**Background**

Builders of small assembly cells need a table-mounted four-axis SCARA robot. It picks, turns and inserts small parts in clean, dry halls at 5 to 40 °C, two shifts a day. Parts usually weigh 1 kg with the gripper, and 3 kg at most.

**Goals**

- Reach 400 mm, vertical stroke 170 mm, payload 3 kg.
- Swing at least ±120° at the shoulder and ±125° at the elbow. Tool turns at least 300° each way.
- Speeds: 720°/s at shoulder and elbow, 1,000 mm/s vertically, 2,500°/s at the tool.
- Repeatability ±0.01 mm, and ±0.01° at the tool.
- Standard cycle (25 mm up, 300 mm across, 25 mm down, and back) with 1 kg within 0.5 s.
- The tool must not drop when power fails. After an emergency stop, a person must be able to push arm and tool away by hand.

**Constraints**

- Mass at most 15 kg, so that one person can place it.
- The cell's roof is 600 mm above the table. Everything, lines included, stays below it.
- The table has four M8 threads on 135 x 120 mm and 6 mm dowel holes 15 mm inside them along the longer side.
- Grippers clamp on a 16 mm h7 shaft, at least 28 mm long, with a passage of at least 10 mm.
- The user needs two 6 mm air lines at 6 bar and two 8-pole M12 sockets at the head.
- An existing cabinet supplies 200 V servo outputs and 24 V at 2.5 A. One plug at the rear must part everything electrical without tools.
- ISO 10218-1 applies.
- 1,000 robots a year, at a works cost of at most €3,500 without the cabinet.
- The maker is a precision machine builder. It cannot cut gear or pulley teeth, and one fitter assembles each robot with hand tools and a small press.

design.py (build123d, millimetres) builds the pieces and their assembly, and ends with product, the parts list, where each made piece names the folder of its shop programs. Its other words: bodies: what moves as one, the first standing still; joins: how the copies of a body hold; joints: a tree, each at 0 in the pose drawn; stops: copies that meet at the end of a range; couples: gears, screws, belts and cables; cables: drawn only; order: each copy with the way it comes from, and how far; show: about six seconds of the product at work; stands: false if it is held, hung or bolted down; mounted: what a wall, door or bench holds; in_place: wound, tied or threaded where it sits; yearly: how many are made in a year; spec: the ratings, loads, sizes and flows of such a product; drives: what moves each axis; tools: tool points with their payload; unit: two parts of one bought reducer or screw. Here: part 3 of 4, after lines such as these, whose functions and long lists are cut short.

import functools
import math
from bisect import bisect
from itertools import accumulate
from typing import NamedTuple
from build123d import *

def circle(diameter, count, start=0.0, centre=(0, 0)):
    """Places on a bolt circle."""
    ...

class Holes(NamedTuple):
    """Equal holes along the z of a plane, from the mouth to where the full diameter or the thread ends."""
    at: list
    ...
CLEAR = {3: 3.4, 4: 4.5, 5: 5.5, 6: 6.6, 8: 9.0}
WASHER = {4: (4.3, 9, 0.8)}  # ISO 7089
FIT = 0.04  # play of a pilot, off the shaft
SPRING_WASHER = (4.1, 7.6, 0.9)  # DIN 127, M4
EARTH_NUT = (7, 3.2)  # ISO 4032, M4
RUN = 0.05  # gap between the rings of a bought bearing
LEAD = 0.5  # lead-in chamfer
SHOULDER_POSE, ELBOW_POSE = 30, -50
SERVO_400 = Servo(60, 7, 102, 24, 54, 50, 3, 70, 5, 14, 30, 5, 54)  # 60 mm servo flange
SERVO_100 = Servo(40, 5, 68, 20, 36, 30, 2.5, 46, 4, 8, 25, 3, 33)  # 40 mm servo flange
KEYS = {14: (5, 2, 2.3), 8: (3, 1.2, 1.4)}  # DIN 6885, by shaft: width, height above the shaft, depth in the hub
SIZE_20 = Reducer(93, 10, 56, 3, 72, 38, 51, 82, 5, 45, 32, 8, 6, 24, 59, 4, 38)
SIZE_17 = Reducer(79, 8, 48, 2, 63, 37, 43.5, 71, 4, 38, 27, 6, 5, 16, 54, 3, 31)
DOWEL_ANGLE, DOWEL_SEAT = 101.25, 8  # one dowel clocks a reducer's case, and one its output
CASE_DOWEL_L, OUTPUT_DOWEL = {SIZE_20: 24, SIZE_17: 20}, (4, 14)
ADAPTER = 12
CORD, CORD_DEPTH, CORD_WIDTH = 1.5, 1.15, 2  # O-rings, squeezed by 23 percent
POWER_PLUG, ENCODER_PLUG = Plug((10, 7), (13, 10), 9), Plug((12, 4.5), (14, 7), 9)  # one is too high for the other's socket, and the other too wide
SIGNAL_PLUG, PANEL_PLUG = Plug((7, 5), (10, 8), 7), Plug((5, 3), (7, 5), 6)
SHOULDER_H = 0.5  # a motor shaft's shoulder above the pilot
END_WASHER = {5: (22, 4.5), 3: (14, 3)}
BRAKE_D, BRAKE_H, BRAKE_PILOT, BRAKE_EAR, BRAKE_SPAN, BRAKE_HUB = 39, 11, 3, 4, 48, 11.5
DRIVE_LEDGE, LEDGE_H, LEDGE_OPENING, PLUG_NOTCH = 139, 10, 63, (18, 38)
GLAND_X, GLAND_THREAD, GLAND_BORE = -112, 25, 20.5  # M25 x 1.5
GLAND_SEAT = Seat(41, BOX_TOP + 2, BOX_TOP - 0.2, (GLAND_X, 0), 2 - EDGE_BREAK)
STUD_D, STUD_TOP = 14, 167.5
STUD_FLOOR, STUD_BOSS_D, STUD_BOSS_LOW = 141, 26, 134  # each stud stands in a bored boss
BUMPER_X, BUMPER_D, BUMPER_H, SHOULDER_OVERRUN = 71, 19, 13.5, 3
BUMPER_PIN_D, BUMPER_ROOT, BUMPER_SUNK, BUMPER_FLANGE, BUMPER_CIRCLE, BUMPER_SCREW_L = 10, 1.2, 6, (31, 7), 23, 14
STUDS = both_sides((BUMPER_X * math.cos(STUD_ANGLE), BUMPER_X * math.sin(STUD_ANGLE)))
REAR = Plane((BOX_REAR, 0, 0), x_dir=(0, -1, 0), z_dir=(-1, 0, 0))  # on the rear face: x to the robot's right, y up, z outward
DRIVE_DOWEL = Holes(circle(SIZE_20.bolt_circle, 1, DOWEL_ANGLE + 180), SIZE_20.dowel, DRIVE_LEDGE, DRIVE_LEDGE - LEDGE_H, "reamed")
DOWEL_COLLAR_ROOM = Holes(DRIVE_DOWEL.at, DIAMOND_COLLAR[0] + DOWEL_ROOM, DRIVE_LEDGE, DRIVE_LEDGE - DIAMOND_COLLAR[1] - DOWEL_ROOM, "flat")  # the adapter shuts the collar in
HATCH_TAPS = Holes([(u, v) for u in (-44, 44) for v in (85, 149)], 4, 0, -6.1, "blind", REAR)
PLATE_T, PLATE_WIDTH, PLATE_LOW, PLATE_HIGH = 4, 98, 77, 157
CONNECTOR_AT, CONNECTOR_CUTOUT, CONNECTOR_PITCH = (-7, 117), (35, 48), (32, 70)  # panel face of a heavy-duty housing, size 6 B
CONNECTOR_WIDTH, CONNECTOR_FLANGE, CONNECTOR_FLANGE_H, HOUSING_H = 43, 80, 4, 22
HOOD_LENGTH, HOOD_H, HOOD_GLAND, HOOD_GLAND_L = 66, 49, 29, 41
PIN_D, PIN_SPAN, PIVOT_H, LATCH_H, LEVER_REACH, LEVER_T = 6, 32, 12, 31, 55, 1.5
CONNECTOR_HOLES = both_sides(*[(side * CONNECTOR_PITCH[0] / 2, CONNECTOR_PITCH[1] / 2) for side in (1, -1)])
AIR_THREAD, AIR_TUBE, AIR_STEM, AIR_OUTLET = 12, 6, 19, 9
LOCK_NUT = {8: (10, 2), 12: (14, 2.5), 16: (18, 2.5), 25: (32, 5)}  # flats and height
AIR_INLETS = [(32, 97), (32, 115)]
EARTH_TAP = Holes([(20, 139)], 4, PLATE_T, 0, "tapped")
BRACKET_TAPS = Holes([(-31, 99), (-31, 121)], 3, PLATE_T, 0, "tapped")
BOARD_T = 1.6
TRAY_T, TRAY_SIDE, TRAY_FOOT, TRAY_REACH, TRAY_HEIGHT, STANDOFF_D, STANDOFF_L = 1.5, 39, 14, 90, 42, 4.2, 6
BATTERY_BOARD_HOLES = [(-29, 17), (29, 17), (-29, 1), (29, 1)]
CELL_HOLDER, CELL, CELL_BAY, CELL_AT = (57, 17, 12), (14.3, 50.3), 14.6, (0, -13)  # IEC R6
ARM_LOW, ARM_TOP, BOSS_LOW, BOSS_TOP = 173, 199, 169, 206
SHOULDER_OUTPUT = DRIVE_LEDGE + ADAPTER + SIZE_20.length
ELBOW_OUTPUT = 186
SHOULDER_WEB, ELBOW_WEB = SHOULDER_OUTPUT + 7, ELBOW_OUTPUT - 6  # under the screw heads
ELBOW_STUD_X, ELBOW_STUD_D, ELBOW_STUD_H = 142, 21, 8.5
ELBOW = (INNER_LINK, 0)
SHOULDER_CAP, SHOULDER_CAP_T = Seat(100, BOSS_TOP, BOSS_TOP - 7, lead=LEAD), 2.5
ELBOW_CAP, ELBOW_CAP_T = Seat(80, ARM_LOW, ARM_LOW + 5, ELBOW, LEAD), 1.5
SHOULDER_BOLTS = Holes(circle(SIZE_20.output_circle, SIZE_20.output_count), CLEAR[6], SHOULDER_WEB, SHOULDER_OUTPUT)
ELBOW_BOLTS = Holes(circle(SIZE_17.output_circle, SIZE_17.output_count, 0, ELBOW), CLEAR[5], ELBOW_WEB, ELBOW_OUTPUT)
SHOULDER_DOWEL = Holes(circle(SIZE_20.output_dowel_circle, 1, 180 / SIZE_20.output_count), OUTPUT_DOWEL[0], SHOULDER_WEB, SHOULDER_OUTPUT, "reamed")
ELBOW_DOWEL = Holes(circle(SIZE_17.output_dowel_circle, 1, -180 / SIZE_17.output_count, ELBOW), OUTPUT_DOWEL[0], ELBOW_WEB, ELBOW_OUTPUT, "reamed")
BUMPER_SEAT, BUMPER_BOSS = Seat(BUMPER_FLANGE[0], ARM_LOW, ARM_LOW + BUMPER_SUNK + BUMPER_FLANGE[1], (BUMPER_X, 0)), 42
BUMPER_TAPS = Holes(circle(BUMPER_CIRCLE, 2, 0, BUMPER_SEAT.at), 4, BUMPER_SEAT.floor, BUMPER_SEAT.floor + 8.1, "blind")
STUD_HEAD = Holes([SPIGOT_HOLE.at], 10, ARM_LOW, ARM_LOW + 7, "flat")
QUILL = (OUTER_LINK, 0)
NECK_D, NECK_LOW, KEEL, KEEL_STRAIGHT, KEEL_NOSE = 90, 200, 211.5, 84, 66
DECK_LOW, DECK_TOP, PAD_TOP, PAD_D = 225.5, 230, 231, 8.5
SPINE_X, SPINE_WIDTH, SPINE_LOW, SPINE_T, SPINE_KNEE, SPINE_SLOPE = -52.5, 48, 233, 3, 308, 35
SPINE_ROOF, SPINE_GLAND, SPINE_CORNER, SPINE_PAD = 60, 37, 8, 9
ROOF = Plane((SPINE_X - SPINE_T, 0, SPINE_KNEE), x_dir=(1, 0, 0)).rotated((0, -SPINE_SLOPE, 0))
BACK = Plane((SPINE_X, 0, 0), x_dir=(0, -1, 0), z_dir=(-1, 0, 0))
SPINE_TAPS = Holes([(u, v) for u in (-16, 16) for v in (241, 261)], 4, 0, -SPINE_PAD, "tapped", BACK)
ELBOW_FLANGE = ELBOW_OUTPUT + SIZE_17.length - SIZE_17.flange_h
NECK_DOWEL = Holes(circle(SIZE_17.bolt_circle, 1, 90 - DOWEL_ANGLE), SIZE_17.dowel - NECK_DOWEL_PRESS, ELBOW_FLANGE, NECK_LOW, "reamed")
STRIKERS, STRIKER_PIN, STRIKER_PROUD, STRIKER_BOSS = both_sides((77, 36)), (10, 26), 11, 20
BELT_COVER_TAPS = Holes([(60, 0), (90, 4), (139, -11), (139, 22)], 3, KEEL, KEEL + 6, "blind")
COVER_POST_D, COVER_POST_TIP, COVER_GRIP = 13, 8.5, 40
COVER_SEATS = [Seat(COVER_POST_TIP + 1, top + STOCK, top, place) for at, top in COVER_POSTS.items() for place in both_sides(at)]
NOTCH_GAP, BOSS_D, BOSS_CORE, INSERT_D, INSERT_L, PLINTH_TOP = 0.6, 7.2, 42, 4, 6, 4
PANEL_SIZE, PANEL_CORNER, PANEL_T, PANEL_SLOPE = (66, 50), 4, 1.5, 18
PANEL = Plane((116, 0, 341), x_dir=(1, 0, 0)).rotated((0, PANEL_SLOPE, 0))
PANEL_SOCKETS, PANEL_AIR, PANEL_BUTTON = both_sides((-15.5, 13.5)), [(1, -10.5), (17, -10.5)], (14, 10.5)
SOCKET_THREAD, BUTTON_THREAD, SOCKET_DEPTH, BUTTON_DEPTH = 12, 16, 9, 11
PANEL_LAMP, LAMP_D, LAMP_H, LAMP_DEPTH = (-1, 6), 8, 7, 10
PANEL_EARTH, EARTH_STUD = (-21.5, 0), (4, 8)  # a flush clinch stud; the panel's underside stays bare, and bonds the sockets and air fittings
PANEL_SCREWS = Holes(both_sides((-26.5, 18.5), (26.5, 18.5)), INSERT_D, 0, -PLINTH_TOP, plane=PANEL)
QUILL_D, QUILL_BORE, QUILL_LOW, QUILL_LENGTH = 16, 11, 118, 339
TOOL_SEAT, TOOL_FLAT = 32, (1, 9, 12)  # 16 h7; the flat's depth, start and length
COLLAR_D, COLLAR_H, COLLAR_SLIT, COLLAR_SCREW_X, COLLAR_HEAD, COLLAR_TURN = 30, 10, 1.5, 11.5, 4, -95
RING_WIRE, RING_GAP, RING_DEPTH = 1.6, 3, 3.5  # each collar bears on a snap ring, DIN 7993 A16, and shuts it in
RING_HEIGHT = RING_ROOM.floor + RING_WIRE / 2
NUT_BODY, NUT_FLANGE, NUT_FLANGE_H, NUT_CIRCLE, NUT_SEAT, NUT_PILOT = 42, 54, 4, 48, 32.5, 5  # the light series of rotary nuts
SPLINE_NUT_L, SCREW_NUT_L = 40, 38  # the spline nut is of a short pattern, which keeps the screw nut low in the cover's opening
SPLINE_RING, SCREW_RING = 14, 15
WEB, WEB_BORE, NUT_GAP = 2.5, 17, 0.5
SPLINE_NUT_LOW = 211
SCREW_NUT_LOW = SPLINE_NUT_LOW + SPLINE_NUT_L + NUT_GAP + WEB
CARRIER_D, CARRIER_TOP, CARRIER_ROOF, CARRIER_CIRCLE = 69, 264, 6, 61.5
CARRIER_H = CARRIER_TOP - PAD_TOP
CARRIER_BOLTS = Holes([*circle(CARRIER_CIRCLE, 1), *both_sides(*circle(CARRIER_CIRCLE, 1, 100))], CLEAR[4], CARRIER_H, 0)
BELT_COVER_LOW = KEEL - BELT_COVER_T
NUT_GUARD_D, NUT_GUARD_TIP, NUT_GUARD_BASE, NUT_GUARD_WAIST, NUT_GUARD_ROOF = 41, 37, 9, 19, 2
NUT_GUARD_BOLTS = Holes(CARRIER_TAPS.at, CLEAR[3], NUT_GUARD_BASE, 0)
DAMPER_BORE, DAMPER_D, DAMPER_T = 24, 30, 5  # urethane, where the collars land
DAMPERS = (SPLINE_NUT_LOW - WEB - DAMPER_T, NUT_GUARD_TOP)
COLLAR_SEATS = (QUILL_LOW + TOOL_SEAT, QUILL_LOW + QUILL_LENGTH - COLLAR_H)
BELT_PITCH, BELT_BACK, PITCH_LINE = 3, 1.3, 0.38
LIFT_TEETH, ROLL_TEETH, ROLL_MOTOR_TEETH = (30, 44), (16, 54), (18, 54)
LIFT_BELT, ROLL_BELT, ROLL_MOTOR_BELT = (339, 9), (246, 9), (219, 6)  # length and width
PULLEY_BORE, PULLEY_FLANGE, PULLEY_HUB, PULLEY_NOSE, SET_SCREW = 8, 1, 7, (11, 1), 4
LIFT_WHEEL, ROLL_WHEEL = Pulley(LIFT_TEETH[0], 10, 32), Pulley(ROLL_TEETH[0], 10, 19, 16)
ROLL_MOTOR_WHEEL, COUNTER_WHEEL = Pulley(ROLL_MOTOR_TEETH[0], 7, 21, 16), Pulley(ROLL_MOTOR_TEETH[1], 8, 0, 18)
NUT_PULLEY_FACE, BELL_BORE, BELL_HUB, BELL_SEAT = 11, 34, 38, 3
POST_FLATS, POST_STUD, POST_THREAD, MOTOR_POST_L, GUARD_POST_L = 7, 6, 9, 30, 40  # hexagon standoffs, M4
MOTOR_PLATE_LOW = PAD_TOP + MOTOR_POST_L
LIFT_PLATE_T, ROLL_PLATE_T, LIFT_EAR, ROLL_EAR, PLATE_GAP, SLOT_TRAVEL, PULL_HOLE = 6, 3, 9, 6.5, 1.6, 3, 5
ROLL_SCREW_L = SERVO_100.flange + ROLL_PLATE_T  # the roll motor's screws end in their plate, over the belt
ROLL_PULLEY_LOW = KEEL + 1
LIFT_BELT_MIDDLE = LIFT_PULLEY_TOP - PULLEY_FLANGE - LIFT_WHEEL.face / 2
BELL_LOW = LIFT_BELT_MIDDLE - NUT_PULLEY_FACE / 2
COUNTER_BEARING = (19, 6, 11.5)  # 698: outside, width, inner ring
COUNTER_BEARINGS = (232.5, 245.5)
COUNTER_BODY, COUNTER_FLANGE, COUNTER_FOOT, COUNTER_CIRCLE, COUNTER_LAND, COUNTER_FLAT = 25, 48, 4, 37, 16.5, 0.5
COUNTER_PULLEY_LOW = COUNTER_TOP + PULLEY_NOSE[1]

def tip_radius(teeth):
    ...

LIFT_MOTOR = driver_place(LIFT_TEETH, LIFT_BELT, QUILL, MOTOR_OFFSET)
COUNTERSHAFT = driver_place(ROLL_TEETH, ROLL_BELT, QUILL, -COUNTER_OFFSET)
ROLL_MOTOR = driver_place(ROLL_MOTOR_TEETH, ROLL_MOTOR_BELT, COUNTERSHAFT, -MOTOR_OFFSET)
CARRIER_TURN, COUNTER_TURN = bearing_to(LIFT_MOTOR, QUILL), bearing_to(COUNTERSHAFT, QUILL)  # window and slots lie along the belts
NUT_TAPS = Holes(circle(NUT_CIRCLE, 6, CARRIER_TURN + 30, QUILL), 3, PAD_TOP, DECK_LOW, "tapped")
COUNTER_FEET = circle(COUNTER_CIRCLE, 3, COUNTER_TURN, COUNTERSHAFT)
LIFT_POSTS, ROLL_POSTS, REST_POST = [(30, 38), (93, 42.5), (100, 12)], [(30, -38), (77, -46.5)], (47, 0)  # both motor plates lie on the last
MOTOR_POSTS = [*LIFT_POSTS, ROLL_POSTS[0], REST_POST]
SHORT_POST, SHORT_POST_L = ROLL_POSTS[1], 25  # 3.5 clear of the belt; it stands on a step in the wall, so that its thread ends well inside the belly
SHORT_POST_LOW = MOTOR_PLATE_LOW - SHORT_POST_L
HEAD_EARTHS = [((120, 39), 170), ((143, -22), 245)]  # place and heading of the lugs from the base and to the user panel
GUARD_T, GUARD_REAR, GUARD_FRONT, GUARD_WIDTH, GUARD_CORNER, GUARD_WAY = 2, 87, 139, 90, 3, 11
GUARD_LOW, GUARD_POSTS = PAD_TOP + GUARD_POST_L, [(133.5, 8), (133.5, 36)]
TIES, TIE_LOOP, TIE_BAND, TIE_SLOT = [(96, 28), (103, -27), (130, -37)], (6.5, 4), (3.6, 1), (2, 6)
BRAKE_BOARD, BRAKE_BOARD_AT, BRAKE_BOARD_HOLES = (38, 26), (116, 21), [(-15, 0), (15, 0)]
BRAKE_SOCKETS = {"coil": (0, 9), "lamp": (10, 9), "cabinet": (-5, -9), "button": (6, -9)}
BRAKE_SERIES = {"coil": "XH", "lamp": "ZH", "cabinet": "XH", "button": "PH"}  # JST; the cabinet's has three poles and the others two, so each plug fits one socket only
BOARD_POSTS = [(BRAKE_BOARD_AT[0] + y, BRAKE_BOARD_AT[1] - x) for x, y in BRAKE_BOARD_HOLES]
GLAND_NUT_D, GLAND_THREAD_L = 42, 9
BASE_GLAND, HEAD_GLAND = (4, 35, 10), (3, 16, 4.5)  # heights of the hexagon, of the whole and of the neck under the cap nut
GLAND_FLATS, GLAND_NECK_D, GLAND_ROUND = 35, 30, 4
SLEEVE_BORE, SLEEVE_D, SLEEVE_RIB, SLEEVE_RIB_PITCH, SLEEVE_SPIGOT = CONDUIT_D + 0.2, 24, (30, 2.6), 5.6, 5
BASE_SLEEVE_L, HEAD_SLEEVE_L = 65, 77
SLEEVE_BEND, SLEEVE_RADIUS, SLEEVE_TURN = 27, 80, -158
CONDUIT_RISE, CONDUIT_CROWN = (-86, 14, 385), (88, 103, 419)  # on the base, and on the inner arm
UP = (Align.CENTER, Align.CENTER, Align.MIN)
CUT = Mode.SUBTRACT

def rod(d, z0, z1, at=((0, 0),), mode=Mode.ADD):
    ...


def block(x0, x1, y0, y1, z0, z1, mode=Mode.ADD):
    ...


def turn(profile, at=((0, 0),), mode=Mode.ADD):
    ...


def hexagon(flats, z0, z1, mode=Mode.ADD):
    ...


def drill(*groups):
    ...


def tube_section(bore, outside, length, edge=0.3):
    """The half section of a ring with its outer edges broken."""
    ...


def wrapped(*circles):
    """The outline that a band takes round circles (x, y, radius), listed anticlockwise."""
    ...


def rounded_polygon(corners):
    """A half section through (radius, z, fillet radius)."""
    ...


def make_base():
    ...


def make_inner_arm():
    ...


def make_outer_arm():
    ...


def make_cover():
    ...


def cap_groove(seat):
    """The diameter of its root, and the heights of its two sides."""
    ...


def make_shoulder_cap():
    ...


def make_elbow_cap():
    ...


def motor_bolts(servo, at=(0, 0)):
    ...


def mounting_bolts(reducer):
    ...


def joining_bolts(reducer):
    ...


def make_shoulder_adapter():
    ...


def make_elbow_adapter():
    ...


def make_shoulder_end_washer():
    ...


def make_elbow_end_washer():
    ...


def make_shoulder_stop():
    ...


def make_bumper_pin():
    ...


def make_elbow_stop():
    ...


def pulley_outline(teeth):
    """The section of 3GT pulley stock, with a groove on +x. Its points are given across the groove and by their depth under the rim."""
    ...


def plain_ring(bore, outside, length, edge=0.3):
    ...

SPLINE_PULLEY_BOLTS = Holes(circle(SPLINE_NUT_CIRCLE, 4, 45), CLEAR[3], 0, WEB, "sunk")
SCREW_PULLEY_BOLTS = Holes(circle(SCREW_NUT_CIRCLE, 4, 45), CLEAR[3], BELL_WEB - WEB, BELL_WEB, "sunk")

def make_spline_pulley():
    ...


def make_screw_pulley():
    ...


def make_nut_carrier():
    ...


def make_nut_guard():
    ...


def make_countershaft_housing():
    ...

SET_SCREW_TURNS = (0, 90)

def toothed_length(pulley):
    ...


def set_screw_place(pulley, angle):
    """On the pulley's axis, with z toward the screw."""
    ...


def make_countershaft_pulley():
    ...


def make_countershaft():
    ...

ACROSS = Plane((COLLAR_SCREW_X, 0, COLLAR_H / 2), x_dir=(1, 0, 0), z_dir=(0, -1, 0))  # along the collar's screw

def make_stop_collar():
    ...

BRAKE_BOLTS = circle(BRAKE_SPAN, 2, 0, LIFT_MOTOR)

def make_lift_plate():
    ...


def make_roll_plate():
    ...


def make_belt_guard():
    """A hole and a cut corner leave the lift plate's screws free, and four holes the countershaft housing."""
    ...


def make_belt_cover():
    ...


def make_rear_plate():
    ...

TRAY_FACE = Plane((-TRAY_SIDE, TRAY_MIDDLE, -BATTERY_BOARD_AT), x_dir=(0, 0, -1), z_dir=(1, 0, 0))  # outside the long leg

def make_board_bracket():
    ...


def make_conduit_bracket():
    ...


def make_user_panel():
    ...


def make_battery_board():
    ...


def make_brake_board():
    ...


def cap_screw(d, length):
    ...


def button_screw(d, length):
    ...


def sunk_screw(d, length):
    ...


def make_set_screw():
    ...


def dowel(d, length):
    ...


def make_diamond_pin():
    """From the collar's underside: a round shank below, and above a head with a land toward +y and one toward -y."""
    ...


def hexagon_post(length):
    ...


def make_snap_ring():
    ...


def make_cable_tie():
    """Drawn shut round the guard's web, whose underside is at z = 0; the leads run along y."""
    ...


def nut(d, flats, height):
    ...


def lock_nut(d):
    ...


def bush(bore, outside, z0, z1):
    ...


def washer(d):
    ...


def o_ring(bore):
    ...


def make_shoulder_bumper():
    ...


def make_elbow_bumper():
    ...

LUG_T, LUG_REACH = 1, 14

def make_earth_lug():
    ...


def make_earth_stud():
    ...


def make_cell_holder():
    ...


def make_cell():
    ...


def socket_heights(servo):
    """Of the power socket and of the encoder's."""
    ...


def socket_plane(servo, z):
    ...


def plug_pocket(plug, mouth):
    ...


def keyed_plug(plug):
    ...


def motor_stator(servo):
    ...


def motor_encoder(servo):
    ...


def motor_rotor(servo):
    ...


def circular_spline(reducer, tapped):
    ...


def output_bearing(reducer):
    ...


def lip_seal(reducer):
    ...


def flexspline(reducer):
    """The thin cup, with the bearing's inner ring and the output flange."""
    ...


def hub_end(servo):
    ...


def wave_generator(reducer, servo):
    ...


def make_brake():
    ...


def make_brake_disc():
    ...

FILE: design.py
# Bought: 3GT pulleys, from the toothed end toward the hub


def timing_pulley(pulley, keyed=False, nose=None):
    """A keyway lies opposite the first set screw. nose: the height of a collar that meets a bearing's inner ring."""
    length = toothed_length(pulley)
    with BuildPart() as part:
        extrude(pulley_outline(pulley.teeth), length, dir=(0, 0, 1))
        if pulley.flange_d:
            for z in (0, length - PULLEY_FLANGE):
                rod(pulley.flange_d, z, z + PULLEY_FLANGE)
        if pulley.hub_d:
            rod(pulley.hub_d, length, length + PULLEY_HUB)
            add([set_screw_place(pulley, angle) * Solid.make_cylinder(SET_SCREW / 2, pulley.hub_d) for angle in SET_SCREW_TURNS], mode=CUT)
        if nose is not None:
            rod(PULLEY_NOSE[0], nose, nose + PULLEY_NOSE[1])
        rod(PULLEY_BORE, -PULLEY_NOSE[1], length + 2 * PULLEY_HUB, mode=CUT)
        if keyed:
            width, _, depth = KEYS[PULLEY_BORE]
            block(-PULLEY_BORE / 2 - depth, 0, -width / 2, width / 2, 0, length + PULLEY_HUB, CUT)
    return part.part


# Bought: ball screw spline and belts

GROOVE_D, GROOVE_DEPTH = 2.4, 0.6  # the spline's two ball tracks, without the screw's helical track
GROOVES = circle(QUILL_D + GROOVE_D - 2 * GROOVE_DEPTH, 2, 70)


def make_quill():
    depth, start, length = TOOL_FLAT
    with BuildPart() as quill:
        turn(tube_section(QUILL_BORE, QUILL_D - FIT / 2, QUILL_LENGTH, LEAD))
        with Locations((0, 0, TOOL_SEAT + COLLAR_H - RING_HEIGHT), (0, 0, QUILL_LENGTH - COLLAR_H + RING_HEIGHT)):
            Torus(QUILL_D / 2, (RING_WIRE + FIT) / 2, mode=CUT)
        rod(GROOVE_D, 0, QUILL_LENGTH, GROOVES, CUT)
        block(QUILL_D / 2 - depth, QUILL_D, -QUILL_D, QUILL_D, start, start + length, CUT)
    return quill.part


def nut_race(low, length, play):
    """The face between a nut and the ring of its support bearing."""
    r, middle = (NUT_SEAT - FIT) / 2 + play, low + length / 2
    return [(r, middle - 4), (r + 2, middle - 2), (r + 2 + play / 2, middle + 2), (r, middle + 4)]


def nut_ring(length):
    """The outer ring with its flange, which lies on z = 0."""
    race = nut_race(-NUT_PILOT, length, 2 * RUN)
    bore, body, flange, top = race[0][0], (NUT_BODY - FIT) / 2, (NUT_FLANGE - FIT) / 2, length - NUT_PILOT
    with BuildPart() as ring_part:
        turn([(bore, -NUT_PILOT), *race, (bore, top), (body - 0.3, top), (body, top - 0.3), (body, NUT_FLANGE_H), (flange, NUT_FLANGE_H), (flange, 0), (body, 0), (body, 0.3 - NUT_PILOT), (body - 0.3, -NUT_PILOT)])
        drill(Holes(circle(NUT_CIRCLE, 6), CLEAR[3], 0, NUT_FLANGE_H))
    return ring_part.part


def pulley_taps(bolts):
    return Holes(bolts.at, 3, 0, 8, "flat")


def rotary_nut(length, flange, ring_length, bolts, splined):
    """The turning part, from its pulley seat at z = 0; flange is the height of its ring's."""
    race, bore = nut_race(flange - NUT_PILOT, ring_length, 0), QUILL_D / 2 + RUN / 2
    r = race[0][0]
    with BuildPart() as part:
        turn([(bore, 0), (r - 0.3, 0), (r, 0.3), *race, (r, length - 0.3), (r - 0.3, length), (bore, length)])
        if splined:
            rod(GROOVE_D - RUN, 3, length - 3, GROOVES)
        drill(pulley_taps(bolts))
    return part.part


def make_spline_nut():
    return rotary_nut(SPLINE_NUT_L, PAD_TOP - SPLINE_NUT_LOW, SPLINE_RING, SPLINE_PULLEY_BOLTS, True)


def make_screw_nut():
    return rotary_nut(SCREW_NUT_L, CARRIER_TOP - SCREW_NUT_LOW, SCREW_RING, SCREW_PULLEY_BOLTS, False)


def belt(teeth, driver, driven, size):
    # Its back, which lies on the tips of both pulleys; without its teeth
    with BuildPart() as band:
        with BuildSketch():
            for grow, mode in ((BELT_BACK, Mode.ADD), (0.02, CUT)):
                add(wrapped((*driver, tip_radius(teeth[0]) + grow), (*driven, tip_radius(teeth[1]) + grow)), mode=mode)
        extrude(amount=size[1] / 2, both=True)
    return band.part


# Bought: the main connector, from the rear plate's face at z = 0


def lever_pins(height):
    with Locations(*[(0, side * PIN_SPAN / 2, height) for side in (1, -1)]):
        Cylinder(PIN_D / 2, CONNECTOR_WIDTH + 8, rotation=(0, 90, 0))


def make_connector_housing():
    with BuildPart() as housing:
        for length, height in ((CONNECTOR_FLANGE, CONNECTOR_FLANGE_H), (HOOD_LENGTH, HOUSING_H)):
            with BuildSketch():
                RectangleRounded(CONNECTOR_WIDTH, length, 4)
            extrude(amount=height)
        with BuildSketch(Plane.XY.offset(CONNECTOR_FLANGE_H)):
            with Locations(*[(u + math.copysign(5, u), v + math.copysign(5, v)) for u, v in CONNECTOR_HOLES]):
                RectangleRounded(19, 19, 4.5)
        extrude(amount=HOUSING_H, mode=CUT)
        for grow, z0, z1, mode in ((-1, 0, -PLATE_T, Mode.ADD), (-4, HOUSING_H - 14, HOUSING_H, CUT)):
            with BuildSketch(Plane.XY.offset(z0)):
                RectangleRounded(CONNECTOR_CUTOUT[0] + grow, CONNECTOR_CUTOUT[1] + grow, 3)
            extrude(amount=z1 - z0, mode=mode)
        for side in (1, -1):
            with Locations(*[(side * (CONNECTOR_WIDTH / 2 + 1), v * PIN_SPAN / 2, PIVOT_H) for v in (1, -1)]):
                Cylinder(PIN_D / 2, 6, rotation=(0, 90, 0))
        drill(Holes(CONNECTOR_HOLES, CLEAR[4], 0, CONNECTOR_FLANGE_H))
    return housing.part


def make_connector_hood():
    top, r = HOUSING_H + HOOD_H, HOOD_GLAND / 2
    with BuildPart() as hood_part:
        with BuildSketch(Plane.XY.offset(HOUSING_H)):
            RectangleRounded(CONNECTOR_WIDTH, HOOD_LENGTH, 4)
        extrude(amount=HOOD_H)
        fillet(hood_part.edges().group_by(Axis.Z)[-1], 2)
        block(-CONNECTOR_WIDTH / 2 - 1, CONNECTOR_WIDTH / 2 + 1, 5 - HOOD_LENGTH / 2, HOOD_LENGTH / 2 - 5, top - 13, top - 3)
        with BuildSketch(Plane.XY.offset(HOUSING_H - 13)):
            RectangleRounded(CONNECTOR_CUTOUT[0] - 4, CONNECTOR_CUTOUT[1] - 4, 3)
        extrude(amount=13)
        lever_pins(LATCH_H)
        rod(HOOD_GLAND - 5, top, top + HOOD_GLAND_L)
        for low, high in ((3, 9), (14, 26)):
            add(Pos(0, 0, top + low) * nut(HOOD_GLAND - 6, HOOD_GLAND - 2, high - low))
        turn([(0, top + 28), (r, top + 28), (r, top + 32), (r - 1.5, top + 33), (r, top + 34), (r, top + HOOD_GLAND_L - 4), (r - 2, top + HOOD_GLAND_L), (0, top + HOOD_GLAND_L)])
        block(-17, 17, -28, 28, LATCH_H + 5, top - 3, CUT)
        rod(16, top - 3, top + HOOD_GLAND_L, mode=CUT)
    return hood_part.part


def make_connector_lever():
    """A stirrup, whose two jaws on each side draw the hood's pins toward the housing's."""
    pin, outside = PIN_SPAN / 2, CONNECTOR_WIDTH / 2 + 1.5 + LEVER_T
    with BuildPart() as lever:
        with BuildSketch(Plane.YZ):
            add(wrapped((pin + 2, PIVOT_H, 5.5), (LEVER_REACH - 5, PIVOT_H - 1, 5), (HOOD_LENGTH / 2 + 5, PIVOT_H + 10, 4), (pin + 2, LATCH_H, 5.5)))
            with Locations((pin - 5, PIVOT_H), (pin - 5, LATCH_H)):
                SlotCenterToCenter(10, PIN_D, mode=CUT)
        extrude(amount=outside, both=True)
        block(LEVER_T - outside, outside - LEVER_T, 0, LEVER_REACH - 9, 0, 2 * LATCH_H, CUT)
    return lever.part


# Bought: conduit fittings, air fittings, sockets and button


def conduit_gland(hexagon_h, height, neck):
    r = GLAND_NUT_D / 2
    with BuildPart() as gland:
        rod(GLAND_THREAD, -GLAND_THREAD_L, 0)
        hexagon(GLAND_FLATS, 0, hexagon_h)
        rod(GLAND_NECK_D, hexagon_h, neck)
        revolve(rounded_polygon([(0, neck, 0), (r - 1, neck, 0), (r - 1, height, GLAND_ROUND), (0, height, 0)]))
        with Locations((0, 0, neck)):
            with PolarLocations(r - 2, 12):
                Box(4, 4, height - GLAND_ROUND - neck, align=UP)
        rod(GLAND_BORE, -GLAND_THREAD_L, height, mode=CUT)
        rod(SLEEVE_D, height - SLEEVE_SPIGOT, height, mode=CUT)
    return gland.part


def sleeve_place(along, bend):
    """On the middle line of a sleeve that leaves along z and bends toward x."""
    angle = min(max(along, 0) / SLEEVE_RADIUS, math.radians(bend))
    return Pos(SLEEVE_RADIUS, 0, 0) * Rot(0, math.degrees(angle), 0) * Pos(-SLEEVE_RADIUS, 0, along - SLEEVE_RADIUS * angle)


def ribbed_sleeve(length, bend):
    rib, thick = SLEEVE_RIB
    section, bent = Circle(SLEEVE_D / 2, mode=Mode.PRIVATE).face(), SLEEVE_RADIUS * math.radians(bend)
    section = section - Face(Wire.make_circle(SLEEVE_BORE / 2))
    with BuildPart() as sleeve:
        extrude(section, SLEEVE_SPIGOT, dir=(0, 0, -1))
        if bend:
            revolve(section, Axis((SLEEVE_RADIUS, 0, 0), (0, 1, 0)), bend)
        extrude(sleeve_place(bent, bend) * section, length - bent)
        count = int((length - thick) / SLEEVE_RIB_PITCH) + 1
        add([sleeve_place(length - k * SLEEVE_RIB_PITCH - thick / 2, bend) * plain_ring(SLEEVE_D - 1, rib, thick, 0.6).moved(Pos(0, 0, -thick / 2)) for k in range(count)])
    return sleeve.part

def make_air_fitting():
    """A push-in bulkhead elbow, from the inner face of its panel; the outlet points along +x."""
    with BuildPart() as fitting:
        turn([(0, 0), (AIR_THREAD / 2, 0), (AIR_THREAD / 2, 9), (4.2, 9), (4.2, 10), (5.2, 10), (5.2, 11.5), (0, 11.5)])
        hexagon(LOCK_NUT[AIR_THREAD][0], -3, 0)
        rod(9, -AIR_STEM - 5.5, -3)
        with Locations(Pos(0, 0, -AIR_STEM) * Rot(0, 90, 0)):
            Cylinder(5, AIR_OUTLET, align=UP)
            Cylinder(AIR_TUBE / 2, AIR_OUTLET, align=UP, mode=CUT)
        rod(AIR_TUBE + 0.4, -AIR_STEM - 3.5, 11.5, mode=CUT)
    return fitting.part


def rear_face(depth):
    return Plane((0, 0, -depth), x_dir=(1, 0, 0), z_dir=(0, 0, -1))


def make_signal_socket():
    with BuildPart() as socket:
        rod(SOCKET_THREAD, 0, 15)
        turn([(0, 0), (7.2, 0), (7.2, -2), (5.5, -2), (5.5, -SOCKET_DEPTH), (0, -SOCKET_DEPTH)])
        rod(SOCKET_THREAD - 2.4, 6, 15, mode=CUT)
        rod(0.8, 6, 12, [(0, 0), *circle(5.5, 7)])
        plug_pocket(SIGNAL_PLUG, rear_face(SOCKET_DEPTH))
    return socket.part


def make_release_button():
    with BuildPart() as button:
        turn([(0, -BUTTON_DEPTH), (5, -BUTTON_DEPTH), (5, -8), (BUTTON_THREAD / 2, -8), (BUTTON_THREAD / 2, 0), (9.5, 0), (9.5, 2), (8.5, 3),
              (7, 3), (7, 2), (6.5, 2), (6.5, 4.5), (6, 5), (0, 5)])
        plug_pocket(PANEL_PLUG, rear_face(BUTTON_DEPTH))
    return button.part


def make_panel_lamp():
    r = LAMP_D / 2
    with BuildPart() as lamp:
        turn([(0, -LAMP_DEPTH), (r, -LAMP_DEPTH), (r, 0), (r + 1, 0), (r + 1, 2), (r, 2.5), (r, LAMP_H - 1), (r - 1, LAMP_H), (0, LAMP_H)])
        plug_pocket(PANEL_PLUG, rear_face(LAMP_DEPTH))
    return lamp.part


# Where things stand

FLIP = Rot(180, 0, 0)
INNER = Rot(0, 0, SHOULDER_POSE)
OUTER = INNER * Pos(*ELBOW) * Rot(0, 0, ELBOW_POSE)
SPINDLE = OUTER * Pos(*QUILL)
SHOULDER_DRIVE = Pos(0, 0, DRIVE_LEDGE) * Rot(0, 0, 180)
SHOULDER_GEAR = SHOULDER_DRIVE * Pos(0, 0, ADAPTER)
ELBOW_GEAR = OUTER * Pos(0, 0, ELBOW_OUTPUT + SIZE_17.length) * Rot(0, 0, 90) * FLIP
ELBOW_DRIVE = ELBOW_GEAR * Pos(0, 0, -ADAPTER)
LIFT_DRIVE = OUTER * Pos(*LIFT_MOTOR, MOTOR_PLATE_LOW + LIFT_PLATE_T) * Rot(0, 0, 180) * FLIP
ROLL_DRIVE = OUTER * Pos(*ROLL_MOTOR, MOTOR_PLATE_LOW + ROLL_PLATE_T) * Rot(0, 0, 180) * FLIP
BRAKE = LIFT_DRIVE * Pos(0, 0, LIFT_PLATE_T - BRAKE_PILOT)
LIFT_PULLEY = BRAKE * Pos(0, 0, BRAKE_HUB) * Rot(0, 0, 180)
LIFT_END = LIFT_PULLEY * Pos(0, 0, toothed_length(LIFT_WHEEL))
ROLL_MOTOR_PULLEY = ROLL_DRIVE * Pos(0, 0, SERVO_100.pilot_h + SHOULDER_H) * Rot(0, 0, 180)
COUNTER = OUTER * Pos(*COUNTERSHAFT) * Rot(0, 0, COUNTER_TURN)
ROLL_PULLEY, COUNTER_PULLEY = COUNTER * Pos(0, 0, ROLL_PULLEY_LOW), COUNTER * Pos(0, 0, COUNTER_PULLEY_LOW)
SET_SCREWS = [place * set_screw_place(pulley, angle) * Pos(0, 0, PULLEY_BORE / 2 - flat * (angle == 0) + SET_SCREW)
              for place, pulley, flat in ((ROLL_PULLEY, ROLL_WHEEL, COUNTER_FLAT), (COUNTER_PULLEY, COUNTER_WHEEL, COUNTER_FLAT), (ROLL_MOTOR_PULLEY, ROLL_MOTOR_WHEEL, FIT / 4))
              for angle in SET_SCREW_TURNS]
CARRIER = SPINDLE * Pos(0, 0, PAD_TOP) * Rot(0, 0, CARRIER_TURN)
SPLINE_FLANGE = CARRIER * Rot(0, 0, 30)
SCREW_FLANGE = SPLINE_FLANGE * Pos(0, 0, CARRIER_H)
NUT_GUARD = CARRIER * Pos(0, 0, CARRIER_H + NUT_FLANGE_H)
COLLARS = [SPINDLE * Rot(0, 0, COLLAR_TURN) * place for place in (Pos(0, 0, COLLAR_SEATS[0] + COLLAR_H) * FLIP, Pos(0, 0, COLLAR_SEATS[1]))]
GUARD = OUTER * Pos(0, 0, GUARD_LOW)
SHOULDER_LID, ELBOW_LID = INNER * Pos(0, 0, BOSS_TOP) * FLIP, INNER * Pos(*ELBOW, ARM_LOW)
BELT_COVER = OUTER * Pos(0, 0, BELT_COVER_LOW)
PLATE = REAR.location
CONNECTOR = PLATE * Pos(*CONNECTOR_AT, PLATE_T)
BATTERY = PLATE * TRAY_FACE.location * Pos(0, 0, STANDOFF_L)
BRAKE_CARD = GUARD * Pos(*BRAKE_BOARD_AT, STANDOFF_L) * Rot(0, 0, -90)
DESK = OUTER * PANEL.location
BASE_LUG = PLATE * Pos(*EARTH_TAP.at[0]) * Rot(0, 0, -90) * FLIP
HEAD_LUG, DECK_LUG = [OUTER * Pos(*at, PAD_TOP) * Rot(0, 0, heading) for at, heading in HEAD_EARTHS]
PANEL_LUG = DESK * Pos(*PANEL_EARTH) * FLIP
LUGS = [BASE_LUG, HEAD_LUG, DECK_LUG, PANEL_LUG]
BASE_ENTRY = Pos(GLAND_X, 0, GLAND_SEAT.floor)
HEAD_ENTRY = OUTER * ROOF.location * Pos(SPINE_GLAND, 0)
BASE_SLEEVE = BASE_ENTRY * Pos(0, 0, BASE_GLAND[1])
HEAD_SLEEVE = HEAD_ENTRY * Pos(0, 0, HEAD_GLAND[1]) * Rot(0, 0, SLEEVE_TURN)
INLETS = [PLATE * Pos(u, v) * Rot(0, 0, 201) for u, v in AIR_INLETS]
OUTLETS = [DESK * Pos(x, y) * Rot(0, 0, -90) for x, y in PANEL_AIR]
SMALL_DRIVES = [ELBOW_DRIVE, LIFT_DRIVE, ROLL_DRIVE]
SERVOS = [(SHOULDER_DRIVE, SERVO_400), *[(drive, SERVO_100) for drive in SMALL_DRIVES]]
POWER_PLUGS, ENCODER_PLUGS = [[drive * socket_plane(servo, socket_heights(servo)[k]).location for drive, servo in SERVOS] for k in (0, 1)]
SIGNAL_PLUGS = [DESK * Pos(*at) * rear_face(SOCKET_DEPTH).location for at in PANEL_SOCKETS]
PANEL_PLUGS = [DESK * Pos(*at, PANEL_T) * rear_face(depth).location for at, depth in ((PANEL_BUTTON, BUTTON_DEPTH), (PANEL_LAMP, LAMP_DEPTH))]


def spread(place, points, z, part, below=False):
    """A copy at each point, at height z; from below, it is turned over."""
    return [place * Pos(x, y, z) * (FLIP if below else Pos()) * part for x, y in points]


if __name__ == "__main__":
    shoulder_stop, collar, lever, lug = make_shoulder_stop(), make_stop_collar(), make_connector_lever(), make_earth_lug()
    set_screw, snap_ring, tie, standoff = make_set_screw(), make_snap_ring(), make_cable_tie(), bush(3, STANDOFF_D, 0, STANDOFF_L)
    air_fitting, signal_socket, lock_washer = make_air_fitting(), make_signal_socket(), plain_ring(*SPRING_WASHER, 0.1)
    assembly = Compound(children=[
        Pos() * make_base(),  # Base-1
        *spread(Pos(), STUDS, STUD_FLOOR, shoulder_stop),  # Shoulder stop
        *spread(Pos(), STUDS, STUD_TOP, sunk_screw(5, 35)),  # Shoulder stop screw
        BASE_ENTRY * conduit_gland(*BASE_GLAND),  # Base gland-1
        BASE_SLEEVE * ribbed_sleeve(BASE_SLEEVE_L, 0),  # Base sleeve-1
        PLATE * make_rear_plate(),  # Rear plate-1
        *spread(PLATE, HATCH_TAPS.at, PLATE_T, washer(4)),  # Rear plate washer
        *spread(PLATE, HATCH_TAPS.at, PLATE_T + WASHER[4][2], button_screw(4, 10)),  # Rear plate screw
        CONNECTOR * make_connector_housing(),  # Connector housing-1
        *spread(CONNECTOR, CONNECTOR_HOLES, CONNECTOR_FLANGE_H, lock_washer),  # Connector washer
        *spread(CONNECTOR, CONNECTOR_HOLES, CONNECTOR_FLANGE_H + SPRING_WASHER[2], cap_screw(4, 8)),  # Connector screw
        CONNECTOR * make_connector_hood(),  # Connector hood-1
        *[CONNECTOR * Rot(0, 0, angle) * lever for angle in (0, 180)],  # Connector lever
        *[place * air_fitting for place in INLETS + OUTLETS],  # Air fitting
        *spread(PLATE, AIR_INLETS, PLATE_T, lock_nut(AIR_THREAD)),  # Inlet nut
        *[place * lug for place in LUGS],  # Earth lug
        *[place * Pos(0, 0, LUG_T) * lock_washer for place in LUGS],  # Earth washer
        *[place * Pos(0, 0, LUG_T + SPRING_WASHER[2]) * cap_screw(4, 6) for place in (BASE_LUG, HEAD_LUG, DECK_LUG)],  # Earth screw
        PANEL_LUG * Pos(0, 0, -PANEL_T) * make_earth_stud(),  # Earth stud-1
        PANEL_LUG * Pos(0, 0, LUG_T + SPRING_WASHER[2]) * nut(EARTH_STUD[0], *EARTH_NUT),  # Earth nut-1
        PLATE * make_board_bracket(),  # Board bracket-1
        *spread(PLATE, BRACKET_TAPS.at, -TRAY_T, cap_screw(3, 5), True),  # Board bracket screw
        *[*spread(BATTERY, BATTERY_BOARD_HOLES, -STANDOFF_L, standoff), *spread(GUARD, BOARD_POSTS, 0, standoff)],  # Standoff
        BATTERY * make_battery_board(),  # Battery board-1
        *spread(BATTERY, BATTERY_BOARD_HOLES, BOARD_T, cap_screw(3, 6)),  # Battery board screw
        BATTERY * Pos(*CELL_AT, BOARD_T) * make_cell_holder(),  # Cell holder-1
        BATTERY * Pos(*CELL_AT, BOARD_T + 1.2 + CELL[0] / 2) * Rot(0, 90, 0) * Pos(0, 0, -CELL[1] / 2) * make_cell(),  # Cell-1
        SHOULDER_DRIVE * motor_stator(SERVO_400),  # Shoulder stator-1
        SHOULDER_DRIVE * motor_rotor(SERVO_400),  # Shoulder rotor-1
        SHOULDER_DRIVE * motor_encoder(SERVO_400),  # Shoulder encoder-1
        *spread(SHOULDER_DRIVE, motor_bolts(SERVO_400), -SERVO_400.flange, cap_screw(5, 16), True),  # Shoulder motor screw
        SHOULDER_DRIVE * make_shoulder_adapter(),  # Shoulder adapter-1
        SHOULDER_GEAR * Pos(0, 0, -CORD_DEPTH / 2) * o_ring(SIZE_20.seal),  # Shoulder O-ring-1
        SHOULDER_DRIVE * Pos(0, 0, CORD_DEPTH / 2) * o_ring(SERVO_400.seal),  # Shoulder motor O-ring-1
        SHOULDER_GEAR * wave_generator(SIZE_20, SERVO_400),  # Shoulder wave generator-1
        SHOULDER_GEAR * Pos(0, 0, hub_end(SERVO_400)) * make_shoulder_end_washer(),  # Shoulder end washer-1
        SHOULDER_GEAR * Pos(0, 0, hub_end(SERVO_400) + END_WASHER[5][1]) * sunk_screw(5, 12),  # Shoulder end screw-1
        SHOULDER_GEAR * circular_spline(SIZE_20, False),  # Shoulder circular spline-1
        SHOULDER_GEAR * output_bearing(SIZE_20),  # Shoulder bearing-1
        SHOULDER_GEAR * lip_seal(SIZE_20),  # Shoulder seal-1
        INNER * Pos(0, 0, DRIVE_LEDGE + ADAPTER) * flexspline(SIZE_20),  # Shoulder flexspline-1
        *spread(SHOULDER_GEAR, joining_bolts(SIZE_20), SIZE_20.flange_h, cap_screw(5, 20)),  # Shoulder adapter screw
        *spread(SHOULDER_GEAR, mounting_bolts(SIZE_20), SIZE_20.flange_h, cap_screw(5, 30)),  # Shoulder drive screw
        Pos(*DRIVE_DOWEL.at[0], DOWEL_COLLAR_ROOM.end) * Rot(0, 0, DOWEL_ANGLE) * make_diamond_pin(),  # Shoulder dowel-1
        INNER * make_inner_arm(),  # Inner arm-1
        *[*spread(INNER, SHOULDER_DOWEL.at, SHOULDER_OUTPUT - DOWEL_SEAT, dowel(*OUTPUT_DOWEL)), *spread(INNER, ELBOW_DOWEL.at, ELBOW_OUTPUT + DOWEL_SEAT, dowel(*OUTPUT_DOWEL), True)],  # Output dowel
        *spread(INNER, SHOULDER_BOLTS.at, SHOULDER_WEB, cap_screw(6, 16)),  # Shoulder output screw
        SHOULDER_LID * make_shoulder_cap(),  # Shoulder cap-1
        SHOULDER_LID * Pos(0, 0, sum(cap_groove(SHOULDER_CAP)[1:]) / 2) * o_ring(SHOULDER_CAP.d - 2 * CORD),  # Shoulder cap O-ring-1
        INNER * Pos(BUMPER_X, 0, ARM_LOW) * FLIP * make_shoulder_bumper(),  # Shoulder bumper-1
        INNER * Pos(BUMPER_X, 0, BUMPER_SEAT.floor) * FLIP * make_bumper_pin(),  # Bumper pin-1
        *spread(INNER, BUMPER_TAPS.at, ARM_LOW + BUMPER_SUNK, cap_screw(4, BUMPER_SCREW_L), True),  # Bumper screw
        INNER * Pos(ELBOW_STUD_X, 0, ARM_TOP) * make_elbow_stop(),  # Elbow stop-1
        INNER * Pos(ELBOW_STUD_X, 0, ARM_TOP) * make_elbow_bumper(),  # Elbow bumper-1
        INNER * Pos(ELBOW_STUD_X, 0, STUD_HEAD.end) * FLIP * cap_screw(5, 16),  # Elbow stop screw-1
        INNER * Pos(*ELBOW, ELBOW_OUTPUT + SIZE_17.length) * FLIP * flexspline(SIZE_17),  # Elbow flexspline-1
        *spread(INNER, ELBOW_BOLTS.at, ELBOW_WEB, cap_screw(5, 14), True),  # Elbow output screw
        ELBOW_LID * make_elbow_cap(),  # Elbow cap-1
        ELBOW_LID * Pos(0, 0, sum(cap_groove(ELBOW_CAP)[1:]) / 2) * o_ring(ELBOW_CAP.d - 2 * CORD),  # Elbow cap O-ring-1
        OUTER * make_outer_arm(),  # Outer arm-1
        *[place * motor_stator(SERVO_100) for place in SMALL_DRIVES],  # Stator
        *[place * motor_rotor(SERVO_100) for place in SMALL_DRIVES],  # Rotor
        *[place * motor_encoder(SERVO_100) for place in SMALL_DRIVES],  # Encoder
        *[screw for place in (ELBOW_DRIVE, LIFT_DRIVE) for screw in spread(place, motor_bolts(SERVO_100), -SERVO_100.flange, cap_screw(4, 10), True)],  # Motor screw
        *spread(ROLL_DRIVE, motor_bolts(SERVO_100), -SERVO_100.flange, cap_screw(4, ROLL_SCREW_L), True),  # Roll motor screw
        *[place * keyed_plug(POWER_PLUG) for place in POWER_PLUGS],  # Motor plug
        *[place * keyed_plug(ENCODER_PLUG) for place in ENCODER_PLUGS],  # Encoder plug
        ELBOW_DRIVE * make_elbow_adapter(),  # Elbow adapter-1
        ELBOW_GEAR * Pos(0, 0, -CORD_DEPTH / 2) * o_ring(SIZE_17.seal),  # Elbow O-ring-1
        ELBOW_DRIVE * Pos(0, 0, CORD_DEPTH / 2) * o_ring(SERVO_100.seal),  # Elbow motor O-ring-1
        ELBOW_GEAR * wave_generator(SIZE_17, SERVO_100),  # Elbow wave generator-1
        ELBOW_GEAR * Pos(0, 0, hub_end(SERVO_100)) * make_elbow_end_washer(),  # Elbow end washer-1
        ELBOW_GEAR * Pos(0, 0, hub_end(SERVO_100) + END_WASHER[3][1]) * sunk_screw(3, 8),  # Elbow end screw-1
        ELBOW_GEAR * circular_spline(SIZE_17, True),  # Elbow circular spline-1
        ELBOW_GEAR * output_bearing(SIZE_17),  # Elbow bearing-1
        ELBOW_GEAR * lip_seal(SIZE_17),  # Elbow seal-1
        *spread(ELBOW_DRIVE, joining_bolts(SIZE_17), 0, cap_screw(4, 18), True),  # Elbow adapter screw
        *spread(ELBOW_DRIVE, mounting_bolts(SIZE_17), 0, cap_screw(4, 30), True),  # Elbow drive screw
        OUTER * Pos(*NECK_DOWEL.at[0], ELBOW_FLANGE - DOWEL_SEAT) * dowel(SIZE_17.dowel, CASE_DOWEL_L[SIZE_17]),  # Elbow dowel-1
        SPLINE_FLANGE * nut_ring(SPLINE_RING),  # Spline nut bearing-1
        SPINDLE * Pos(0, 0, SPLINE_NUT_LOW) * make_spline_nut(),  # Spline nut-1
        SPINDLE * Pos(0, 0, SPLINE_NUT_LOW - WEB) * make_spline_pulley(),  # Spline pulley-1
        *spread(SPINDLE, SPLINE_PULLEY_BOLTS.at, SPLINE_NUT_LOW - WEB, sunk_screw(3, 8), True),  # Spline pulley screw
        *spread(OUTER, NUT_TAPS.at, PAD_TOP + NUT_FLANGE_H, cap_screw(3, 10)),  # Nut flange screw
        CARRIER * make_nut_carrier(),  # Nut carrier-1
        *spread(CARRIER, CARRIER_BOLTS.at, CARRIER_H, cap_screw(4, 40)),  # Carrier screw
        SCREW_FLANGE * nut_ring(SCREW_RING),  # Screw nut bearing-1
        NUT_GUARD * make_nut_guard(),  # Nut guard-1
        *spread(NUT_GUARD, NUT_GUARD_BOLTS.at, NUT_GUARD_BASE, cap_screw(3, 20)),  # Nut guard screw
        SPINDLE * Pos(0, 0, SCREW_NUT_LOW) * make_screw_nut(),  # Screw nut-1
        SPINDLE * Pos(0, 0, BELL_LOW) * make_screw_pulley(),  # Screw pulley-1
        *spread(SPINDLE, SCREW_PULLEY_BOLTS.at, SCREW_NUT_LOW - WEB, sunk_screw(3, 8), True),  # Screw pulley screw
        SPINDLE * Pos(0, 0, QUILL_LOW) * make_quill(),  # Quill-1
        *[place * collar for place in COLLARS],  # Stop collar
        *[place * ACROSS.location * Pos(0, 0, COLLAR_HEAD) * cap_screw(3, 10) for place in COLLARS],  # Collar screw
        *[place * Pos(0, 0, RING_HEIGHT) * snap_ring for place in COLLARS],  # Snap ring
        *[SPINDLE * Pos(0, 0, z) * bush(DAMPER_BORE, DAMPER_D, 0, DAMPER_T) for z in DAMPERS],  # Quill damper
        COUNTER * Pos(0, 0, PAD_TOP) * make_countershaft_housing(),  # Countershaft housing-1
        *spread(OUTER, COUNTER_FEET, PAD_TOP + COUNTER_FOOT, washer(4)),  # Housing washer
        *spread(OUTER, COUNTER_FEET, PAD_TOP + COUNTER_FOOT + WASHER[4][2], cap_screw(4, 10)),  # Housing screw
        *[COUNTER * Pos(0, 0, z) * plain_ring(COUNTER_BEARING[2] + 2 * RUN, *COUNTER_BEARING[:2]) for z in COUNTER_BEARINGS],  # Bearing outer ring
        *[COUNTER * Pos(0, 0, z) * bush(PULLEY_BORE, COUNTER_BEARING[2], 0, COUNTER_BEARING[1]) for z in COUNTER_BEARINGS],  # Bearing inner ring
        ROLL_PULLEY * make_countershaft(),  # Countershaft-1
        ROLL_PULLEY * timing_pulley(ROLL_WHEEL, nose=toothed_length(ROLL_WHEEL) + PULLEY_HUB),  # Roll pulley-1
        COUNTER_PULLEY * make_countershaft_pulley(),  # Countershaft pulley-1
        ROLL_MOTOR_PULLEY * timing_pulley(ROLL_MOTOR_WHEEL, keyed=True),  # Roll motor pulley-1
        *[place * set_screw for place in SET_SCREWS],  # Set screw
        OUTER * Pos(0, 0, ROLL_PULLEY_LOW + NUT_PULLEY_FACE / 2) * belt(ROLL_TEETH, COUNTERSHAFT, QUILL, ROLL_BELT),  # Roll belt-1
        OUTER * Pos(0, 0, COUNTER_PULLEY_LOW + COUNTER_WHEEL.face / 2) * belt(ROLL_MOTOR_TEETH, ROLL_MOTOR, COUNTERSHAFT, ROLL_MOTOR_BELT),  # Roll motor belt-1
        *spread(OUTER, MOTOR_POSTS, PAD_TOP, hexagon_post(MOTOR_POST_L)),  # Motor post
        OUTER * Pos(*SHORT_POST, SHORT_POST_LOW) * hexagon_post(SHORT_POST_L),  # Short motor post-1
        OUTER * Pos(0, 0, MOTOR_PLATE_LOW) * make_roll_plate(),  # Roll plate-1
        *spread(OUTER, ROLL_POSTS, MOTOR_PLATE_LOW + ROLL_PLATE_T, washer(4)),  # Roll plate washer
        *spread(OUTER, ROLL_POSTS, MOTOR_PLATE_LOW + ROLL_PLATE_T + WASHER[4][2], cap_screw(4, 10)),  # Roll plate screw
        OUTER * Pos(0, 0, MOTOR_PLATE_LOW) * make_lift_plate(),  # Lift plate-1
        *spread(OUTER, LIFT_POSTS, MOTOR_PLATE_LOW + LIFT_PLATE_T, washer(4)),  # Lift plate washer
        *spread(OUTER, LIFT_POSTS, MOTOR_PLATE_LOW + LIFT_PLATE_T + WASHER[4][2], cap_screw(4, 14)),  # Lift plate screw
        BRAKE * make_brake(),  # Brake-1
        BRAKE * make_brake_disc(),  # Brake disc-1
        *spread(OUTER, BRAKE_BOLTS, MOTOR_PLATE_LOW - BRAKE_EAR, cap_screw(3, 10), True),  # Brake screw
        LIFT_PULLEY * timing_pulley(LIFT_WHEEL, keyed=True),  # Lift pulley-1
        LIFT_END * make_elbow_end_washer(),  # Lift end washer-1
        LIFT_END * Pos(0, 0, END_WASHER[3][1]) * sunk_screw(3, 10),  # Lift end screw-1
        OUTER * Pos(0, 0, LIFT_BELT_MIDDLE) * belt(LIFT_TEETH, LIFT_MOTOR, QUILL, LIFT_BELT),  # Lift belt-1
        *spread(OUTER, GUARD_POSTS, PAD_TOP, hexagon_post(GUARD_POST_L)),  # Guard post
        GUARD * make_belt_guard(),  # Belt guard-1
        *spread(GUARD, GUARD_POSTS, GUARD_T, cap_screw(4, 8)),  # Belt guard screw
        *spread(GUARD, TIES, 0, tie),  # Cable tie
        BRAKE_CARD * make_brake_board(),  # Brake board-1
        *spread(BRAKE_CARD, BRAKE_BOARD_HOLES, BOARD_T, cap_screw(3, 6)),  # Brake board screw
        BELT_COVER * make_belt_cover(),  # Belt cover-1
        *spread(BELT_COVER, BELT_COVER_TAPS.at, 0, button_screw(3, 6), True),  # Belt cover screw
        *spread(OUTER, STRIKERS, KEEL - STRIKER_PROUD, dowel(*STRIKER_PIN)),  # Striker pin
        OUTER * make_conduit_bracket(),  # Conduit bracket-1
        *spread(OUTER * BACK.location, SPINE_TAPS.at, SPINE_T, button_screw(4, 10)),  # Conduit bracket screw
        HEAD_ENTRY * conduit_gland(*HEAD_GLAND),  # Head gland-1
        HEAD_ENTRY * Pos(0, 0, -SPINE_T) * FLIP * lock_nut(GLAND_THREAD),  # Gland nut-1
        HEAD_SLEEVE * ribbed_sleeve(HEAD_SLEEVE_L, SLEEVE_BEND),  # Head sleeve-1
        OUTER * make_cover(),  # Cover-1
        *[OUTER * Pos(*seat.at, seat.floor) * FLIP * bush(3, INSERT_D, -INSERT_L, 0) for seat in COVER_SEATS],  # Cover insert
        *[OUTER * Pos(*seat.at, seat.floor - COVER_GRIP) * FLIP * cap_screw(3, 45) for seat in COVER_SEATS],  # Cover screw
        DESK * make_user_panel(),  # User panel-1
        *spread(DESK, PANEL_SCREWS.at, PANEL_T, button_screw(3, 6)),  # Panel screw
        *spread(DESK, PANEL_SCREWS.at, 0, bush(3, INSERT_D, -PLINTH_TOP, 0)),  # Panel insert
        *spread(DESK, PANEL_AIR, PANEL_T, Rot(0, 0, 30) * lock_nut(AIR_THREAD)),  # Outlet nut
        *spread(DESK, PANEL_SOCKETS, 0, signal_socket),  # Signal socket
        *spread(DESK, PANEL_SOCKETS, PANEL_T, lock_nut(SOCKET_THREAD)),  # Socket nut
        DESK * Pos(*PANEL_BUTTON, PANEL_T) * make_release_button(),  # Release button-1
        DESK * Pos(*PANEL_BUTTON) * FLIP * lock_nut(BUTTON_THREAD),  # Button nut-1
        DESK * Pos(*PANEL_LAMP, PANEL_T) * make_panel_lamp(),  # Panel lamp-1
        DESK * Pos(*PANEL_LAMP) * FLIP * lock_nut(LAMP_D),  # Lamp nut-1
        *[place * keyed_plug(SIGNAL_PLUG) for place in SIGNAL_PLUGS],  # Signal plug
        *[place * keyed_plug(PANEL_PLUG) for place in PANEL_PLUGS],  # Panel plug
    ])




def point(place, *at):
    return list((place * Pos(*at)).position)


def way(place, *direction):
    return list((place * Pos(*direction)).position - place.position)

def station(body, place, at, heading=None):
    return body, Vector(point(place, *at)), heading and Vector(way(place, *heading)).normalized()


def swept(stations):
    """The stations, each with its heading."""
    def through(before, here, after):
        a, b = here - before, after - here
        return (a.normalized() * b.length + b.normalized() * a.length).normalized()

    return [(body, at, heading or through(stations[k - 1][1], at, stations[k + 1][1])) for k, (body, at, heading) in enumerate(stations)]


def cable(d, finish, *stations):
    return {"d": d, "finish": finish, "through": [[body, list(at), list(heading)] for body, at, heading in swept(stations)]}


def in_base(*points):
    return [station("base", Pos(), at) for at in points]


def in_head(*points):
    """Points on the outer arm."""
    return [at if isinstance(at[0], str) else station("outer arm", OUTER, at) for at in points]


OUT, IN = (0, 0, 1), (0, 0, -1)
LOOP_RADIUS, LOOP_X = 21, -76  # the harness lies in a loop, so that the rear plate draws out by 100 mm
LOOP_TOP = GLAND_SEAT.floor - GLAND_THREAD_L - LOOP_RADIUS


def in_loop(x, z, turn, *angles):
    """Stations on an upright circle; turn is 1 or -1, with or against the angles."""
    return [station("base", Pos(x, 0, z) * Rot(0, -angle, 0), (LOOP_RADIUS, 0, 0), (0, 0, turn)) for angle in angles]


SERVICE_LOOP = in_loop(LOOP_X, LOOP_TOP - LOOP_RADIUS, 1, -90, -45, 0, 45, 90) + in_loop(GLAND_X + LOOP_RADIUS, LOOP_TOP + LOOP_RADIUS, -1, -90, -135, -180)
TRUNK = swept([
    *SERVICE_LOOP,
    station("base", BASE_SLEEVE, (0, 0, BASE_SLEEVE_L), OUT),
    station("base", Pos(), CONDUIT_RISE),
    station("inner arm", INNER, CONDUIT_CROWN),
    *[station("outer arm", HEAD_SLEEVE * sleeve_place(along, SLEEVE_BEND), (0, 0, 0), IN) for along in (HEAD_SLEEVE_L, SLEEVE_RADIUS * math.radians(SLEEVE_BEND), 0)],
    station("outer arm", HEAD_ENTRY, (0, 0, -GLAND_THREAD_L), IN),
])


def in_conduit(u, v):
    """The trunk's stations, moved to one lead's place in the bundle."""
    side, stations = Vector(0, 0, -1), []
    for (_, _, before), (body, at, heading) in zip(TRUNK[:1] + TRUNK, TRUNK):
        side = side - (before + heading) * (side.dot(heading) / (1 + before.dot(heading)))
        stations.append((body, at + side * u + heading.cross(side) * v, heading))
    return stations


def at_connector(u, v, heading=IN):
    return station("base", CONNECTOR, (u, v, -PLATE_T), heading)


def at_plug(place, plug, body="outer arm"):
    return station(body, place, (0, 0, plug.length), IN)


def at_power(k):
    return at_plug(POWER_PLUGS[k], POWER_PLUG, "outer arm" if k else "base")


def at_encoder(k):
    return at_plug(ENCODER_PLUGS[k], ENCODER_PLUG, "outer arm" if k else "base")


def at_board(body, board, at, heading=IN, series="XH"):
    return station(body, board, (*at, BOARD_T + HEADER_H[series]), heading)


POWER, SIGNAL, AIR, EARTH = "#d9731a rubber", "#2f7d46 rubber", "#3b82d0 plastic", "#b5c22a plastic"
HEADER_H = {"XH": 9.8, "PH": 8, "ZH": 5.6}  # JST headers with their plugs
COIL_LEAD = station("outer arm", BRAKE * Rot(0, 0, 110), (BRAKE_D / 2, 0, BRAKE_H - 3), (1, 0, 0))


def at_elbow(body, fitting, outward):
    return station(body, fitting, (AIR_OUTLET, 0, -AIR_STEM), (outward, 0, 0))


def at_lug(body, lug, outward=-1):
    return station(body, lug, (LUG_REACH, 0, 2), (outward, 0, 0))


def in_tie(k, side):
    """Through a tie on the belt guard, toward the middle of the arm."""
    return station("outer arm", GUARD * Pos(*TIES[k]), (side * TIE_LOOP[0] / 4, 0, GUARD_T + TIE_LOOP[1] / 2), (0, -TIES[k][1], 0))


def at_brake_board(socket, heading=IN):
    return at_board("outer arm", BRAKE_CARD, BRAKE_SOCKETS[socket], heading, BRAKE_SERIES[socket])


def to_head(d, finish, lane, points, end):
    """From the connector, through loop and conduit in its lane, and by the points to its end in the head."""
    return cable(d, finish, at_connector(-CONNECTOR_AT[0] - lane[1], -lane[0]), *in_conduit(*lane), *in_head(*points), end)


INLET_BEND = [station("base", INLETS[0] * Pos(AIR_OUTLET, 0, -AIR_STEM - LOOP_RADIUS) * Rot(0, angle, 0), (0, 0, LOOP_RADIUS), (1, 0, 0)) for angle in (45, 90)]
# Each lead to the user panel has a loop above the belt guard, so that the panel lifts out by 65 mm and is unplugged before the cover comes off.
AIR_RUNS = [(INLET_BEND, -3.1, [(12, -2, 309), (76, 0, 316), (98, -2, 287), (111, -16, 277), (117, -29, 279), (118, -42, 294), (114, -39, 313)]),
            (in_base((-104, -2, 98)), 3.1, [(10, 4, 307), (65, 4, 339), (93, 6, 330), (137, 11, 290), (144, -6, 275), (141, -33, 277), (130, -42, 296), (127, -35, 311)])]
# In the conduit the leads are twisted ETFE cores without a jacket, and their crimped contacts go into the plugs after they are drawn through.
# With the air tubes they fill 53 percent of its bore. Motor: 4 x 0.3 mm2; encoder: 3 pairs of 0.08 in a screen; user: 8 x 0.14 in a screen; brake: 3 x 0.2; earth: 0.75.
POWER_D, ENCODER_D, USER_D, BRAKE_LEAD_D, PAIR_D, EARTH_D = 3.2, 2.8, 3, 2.2, 2, 1.8
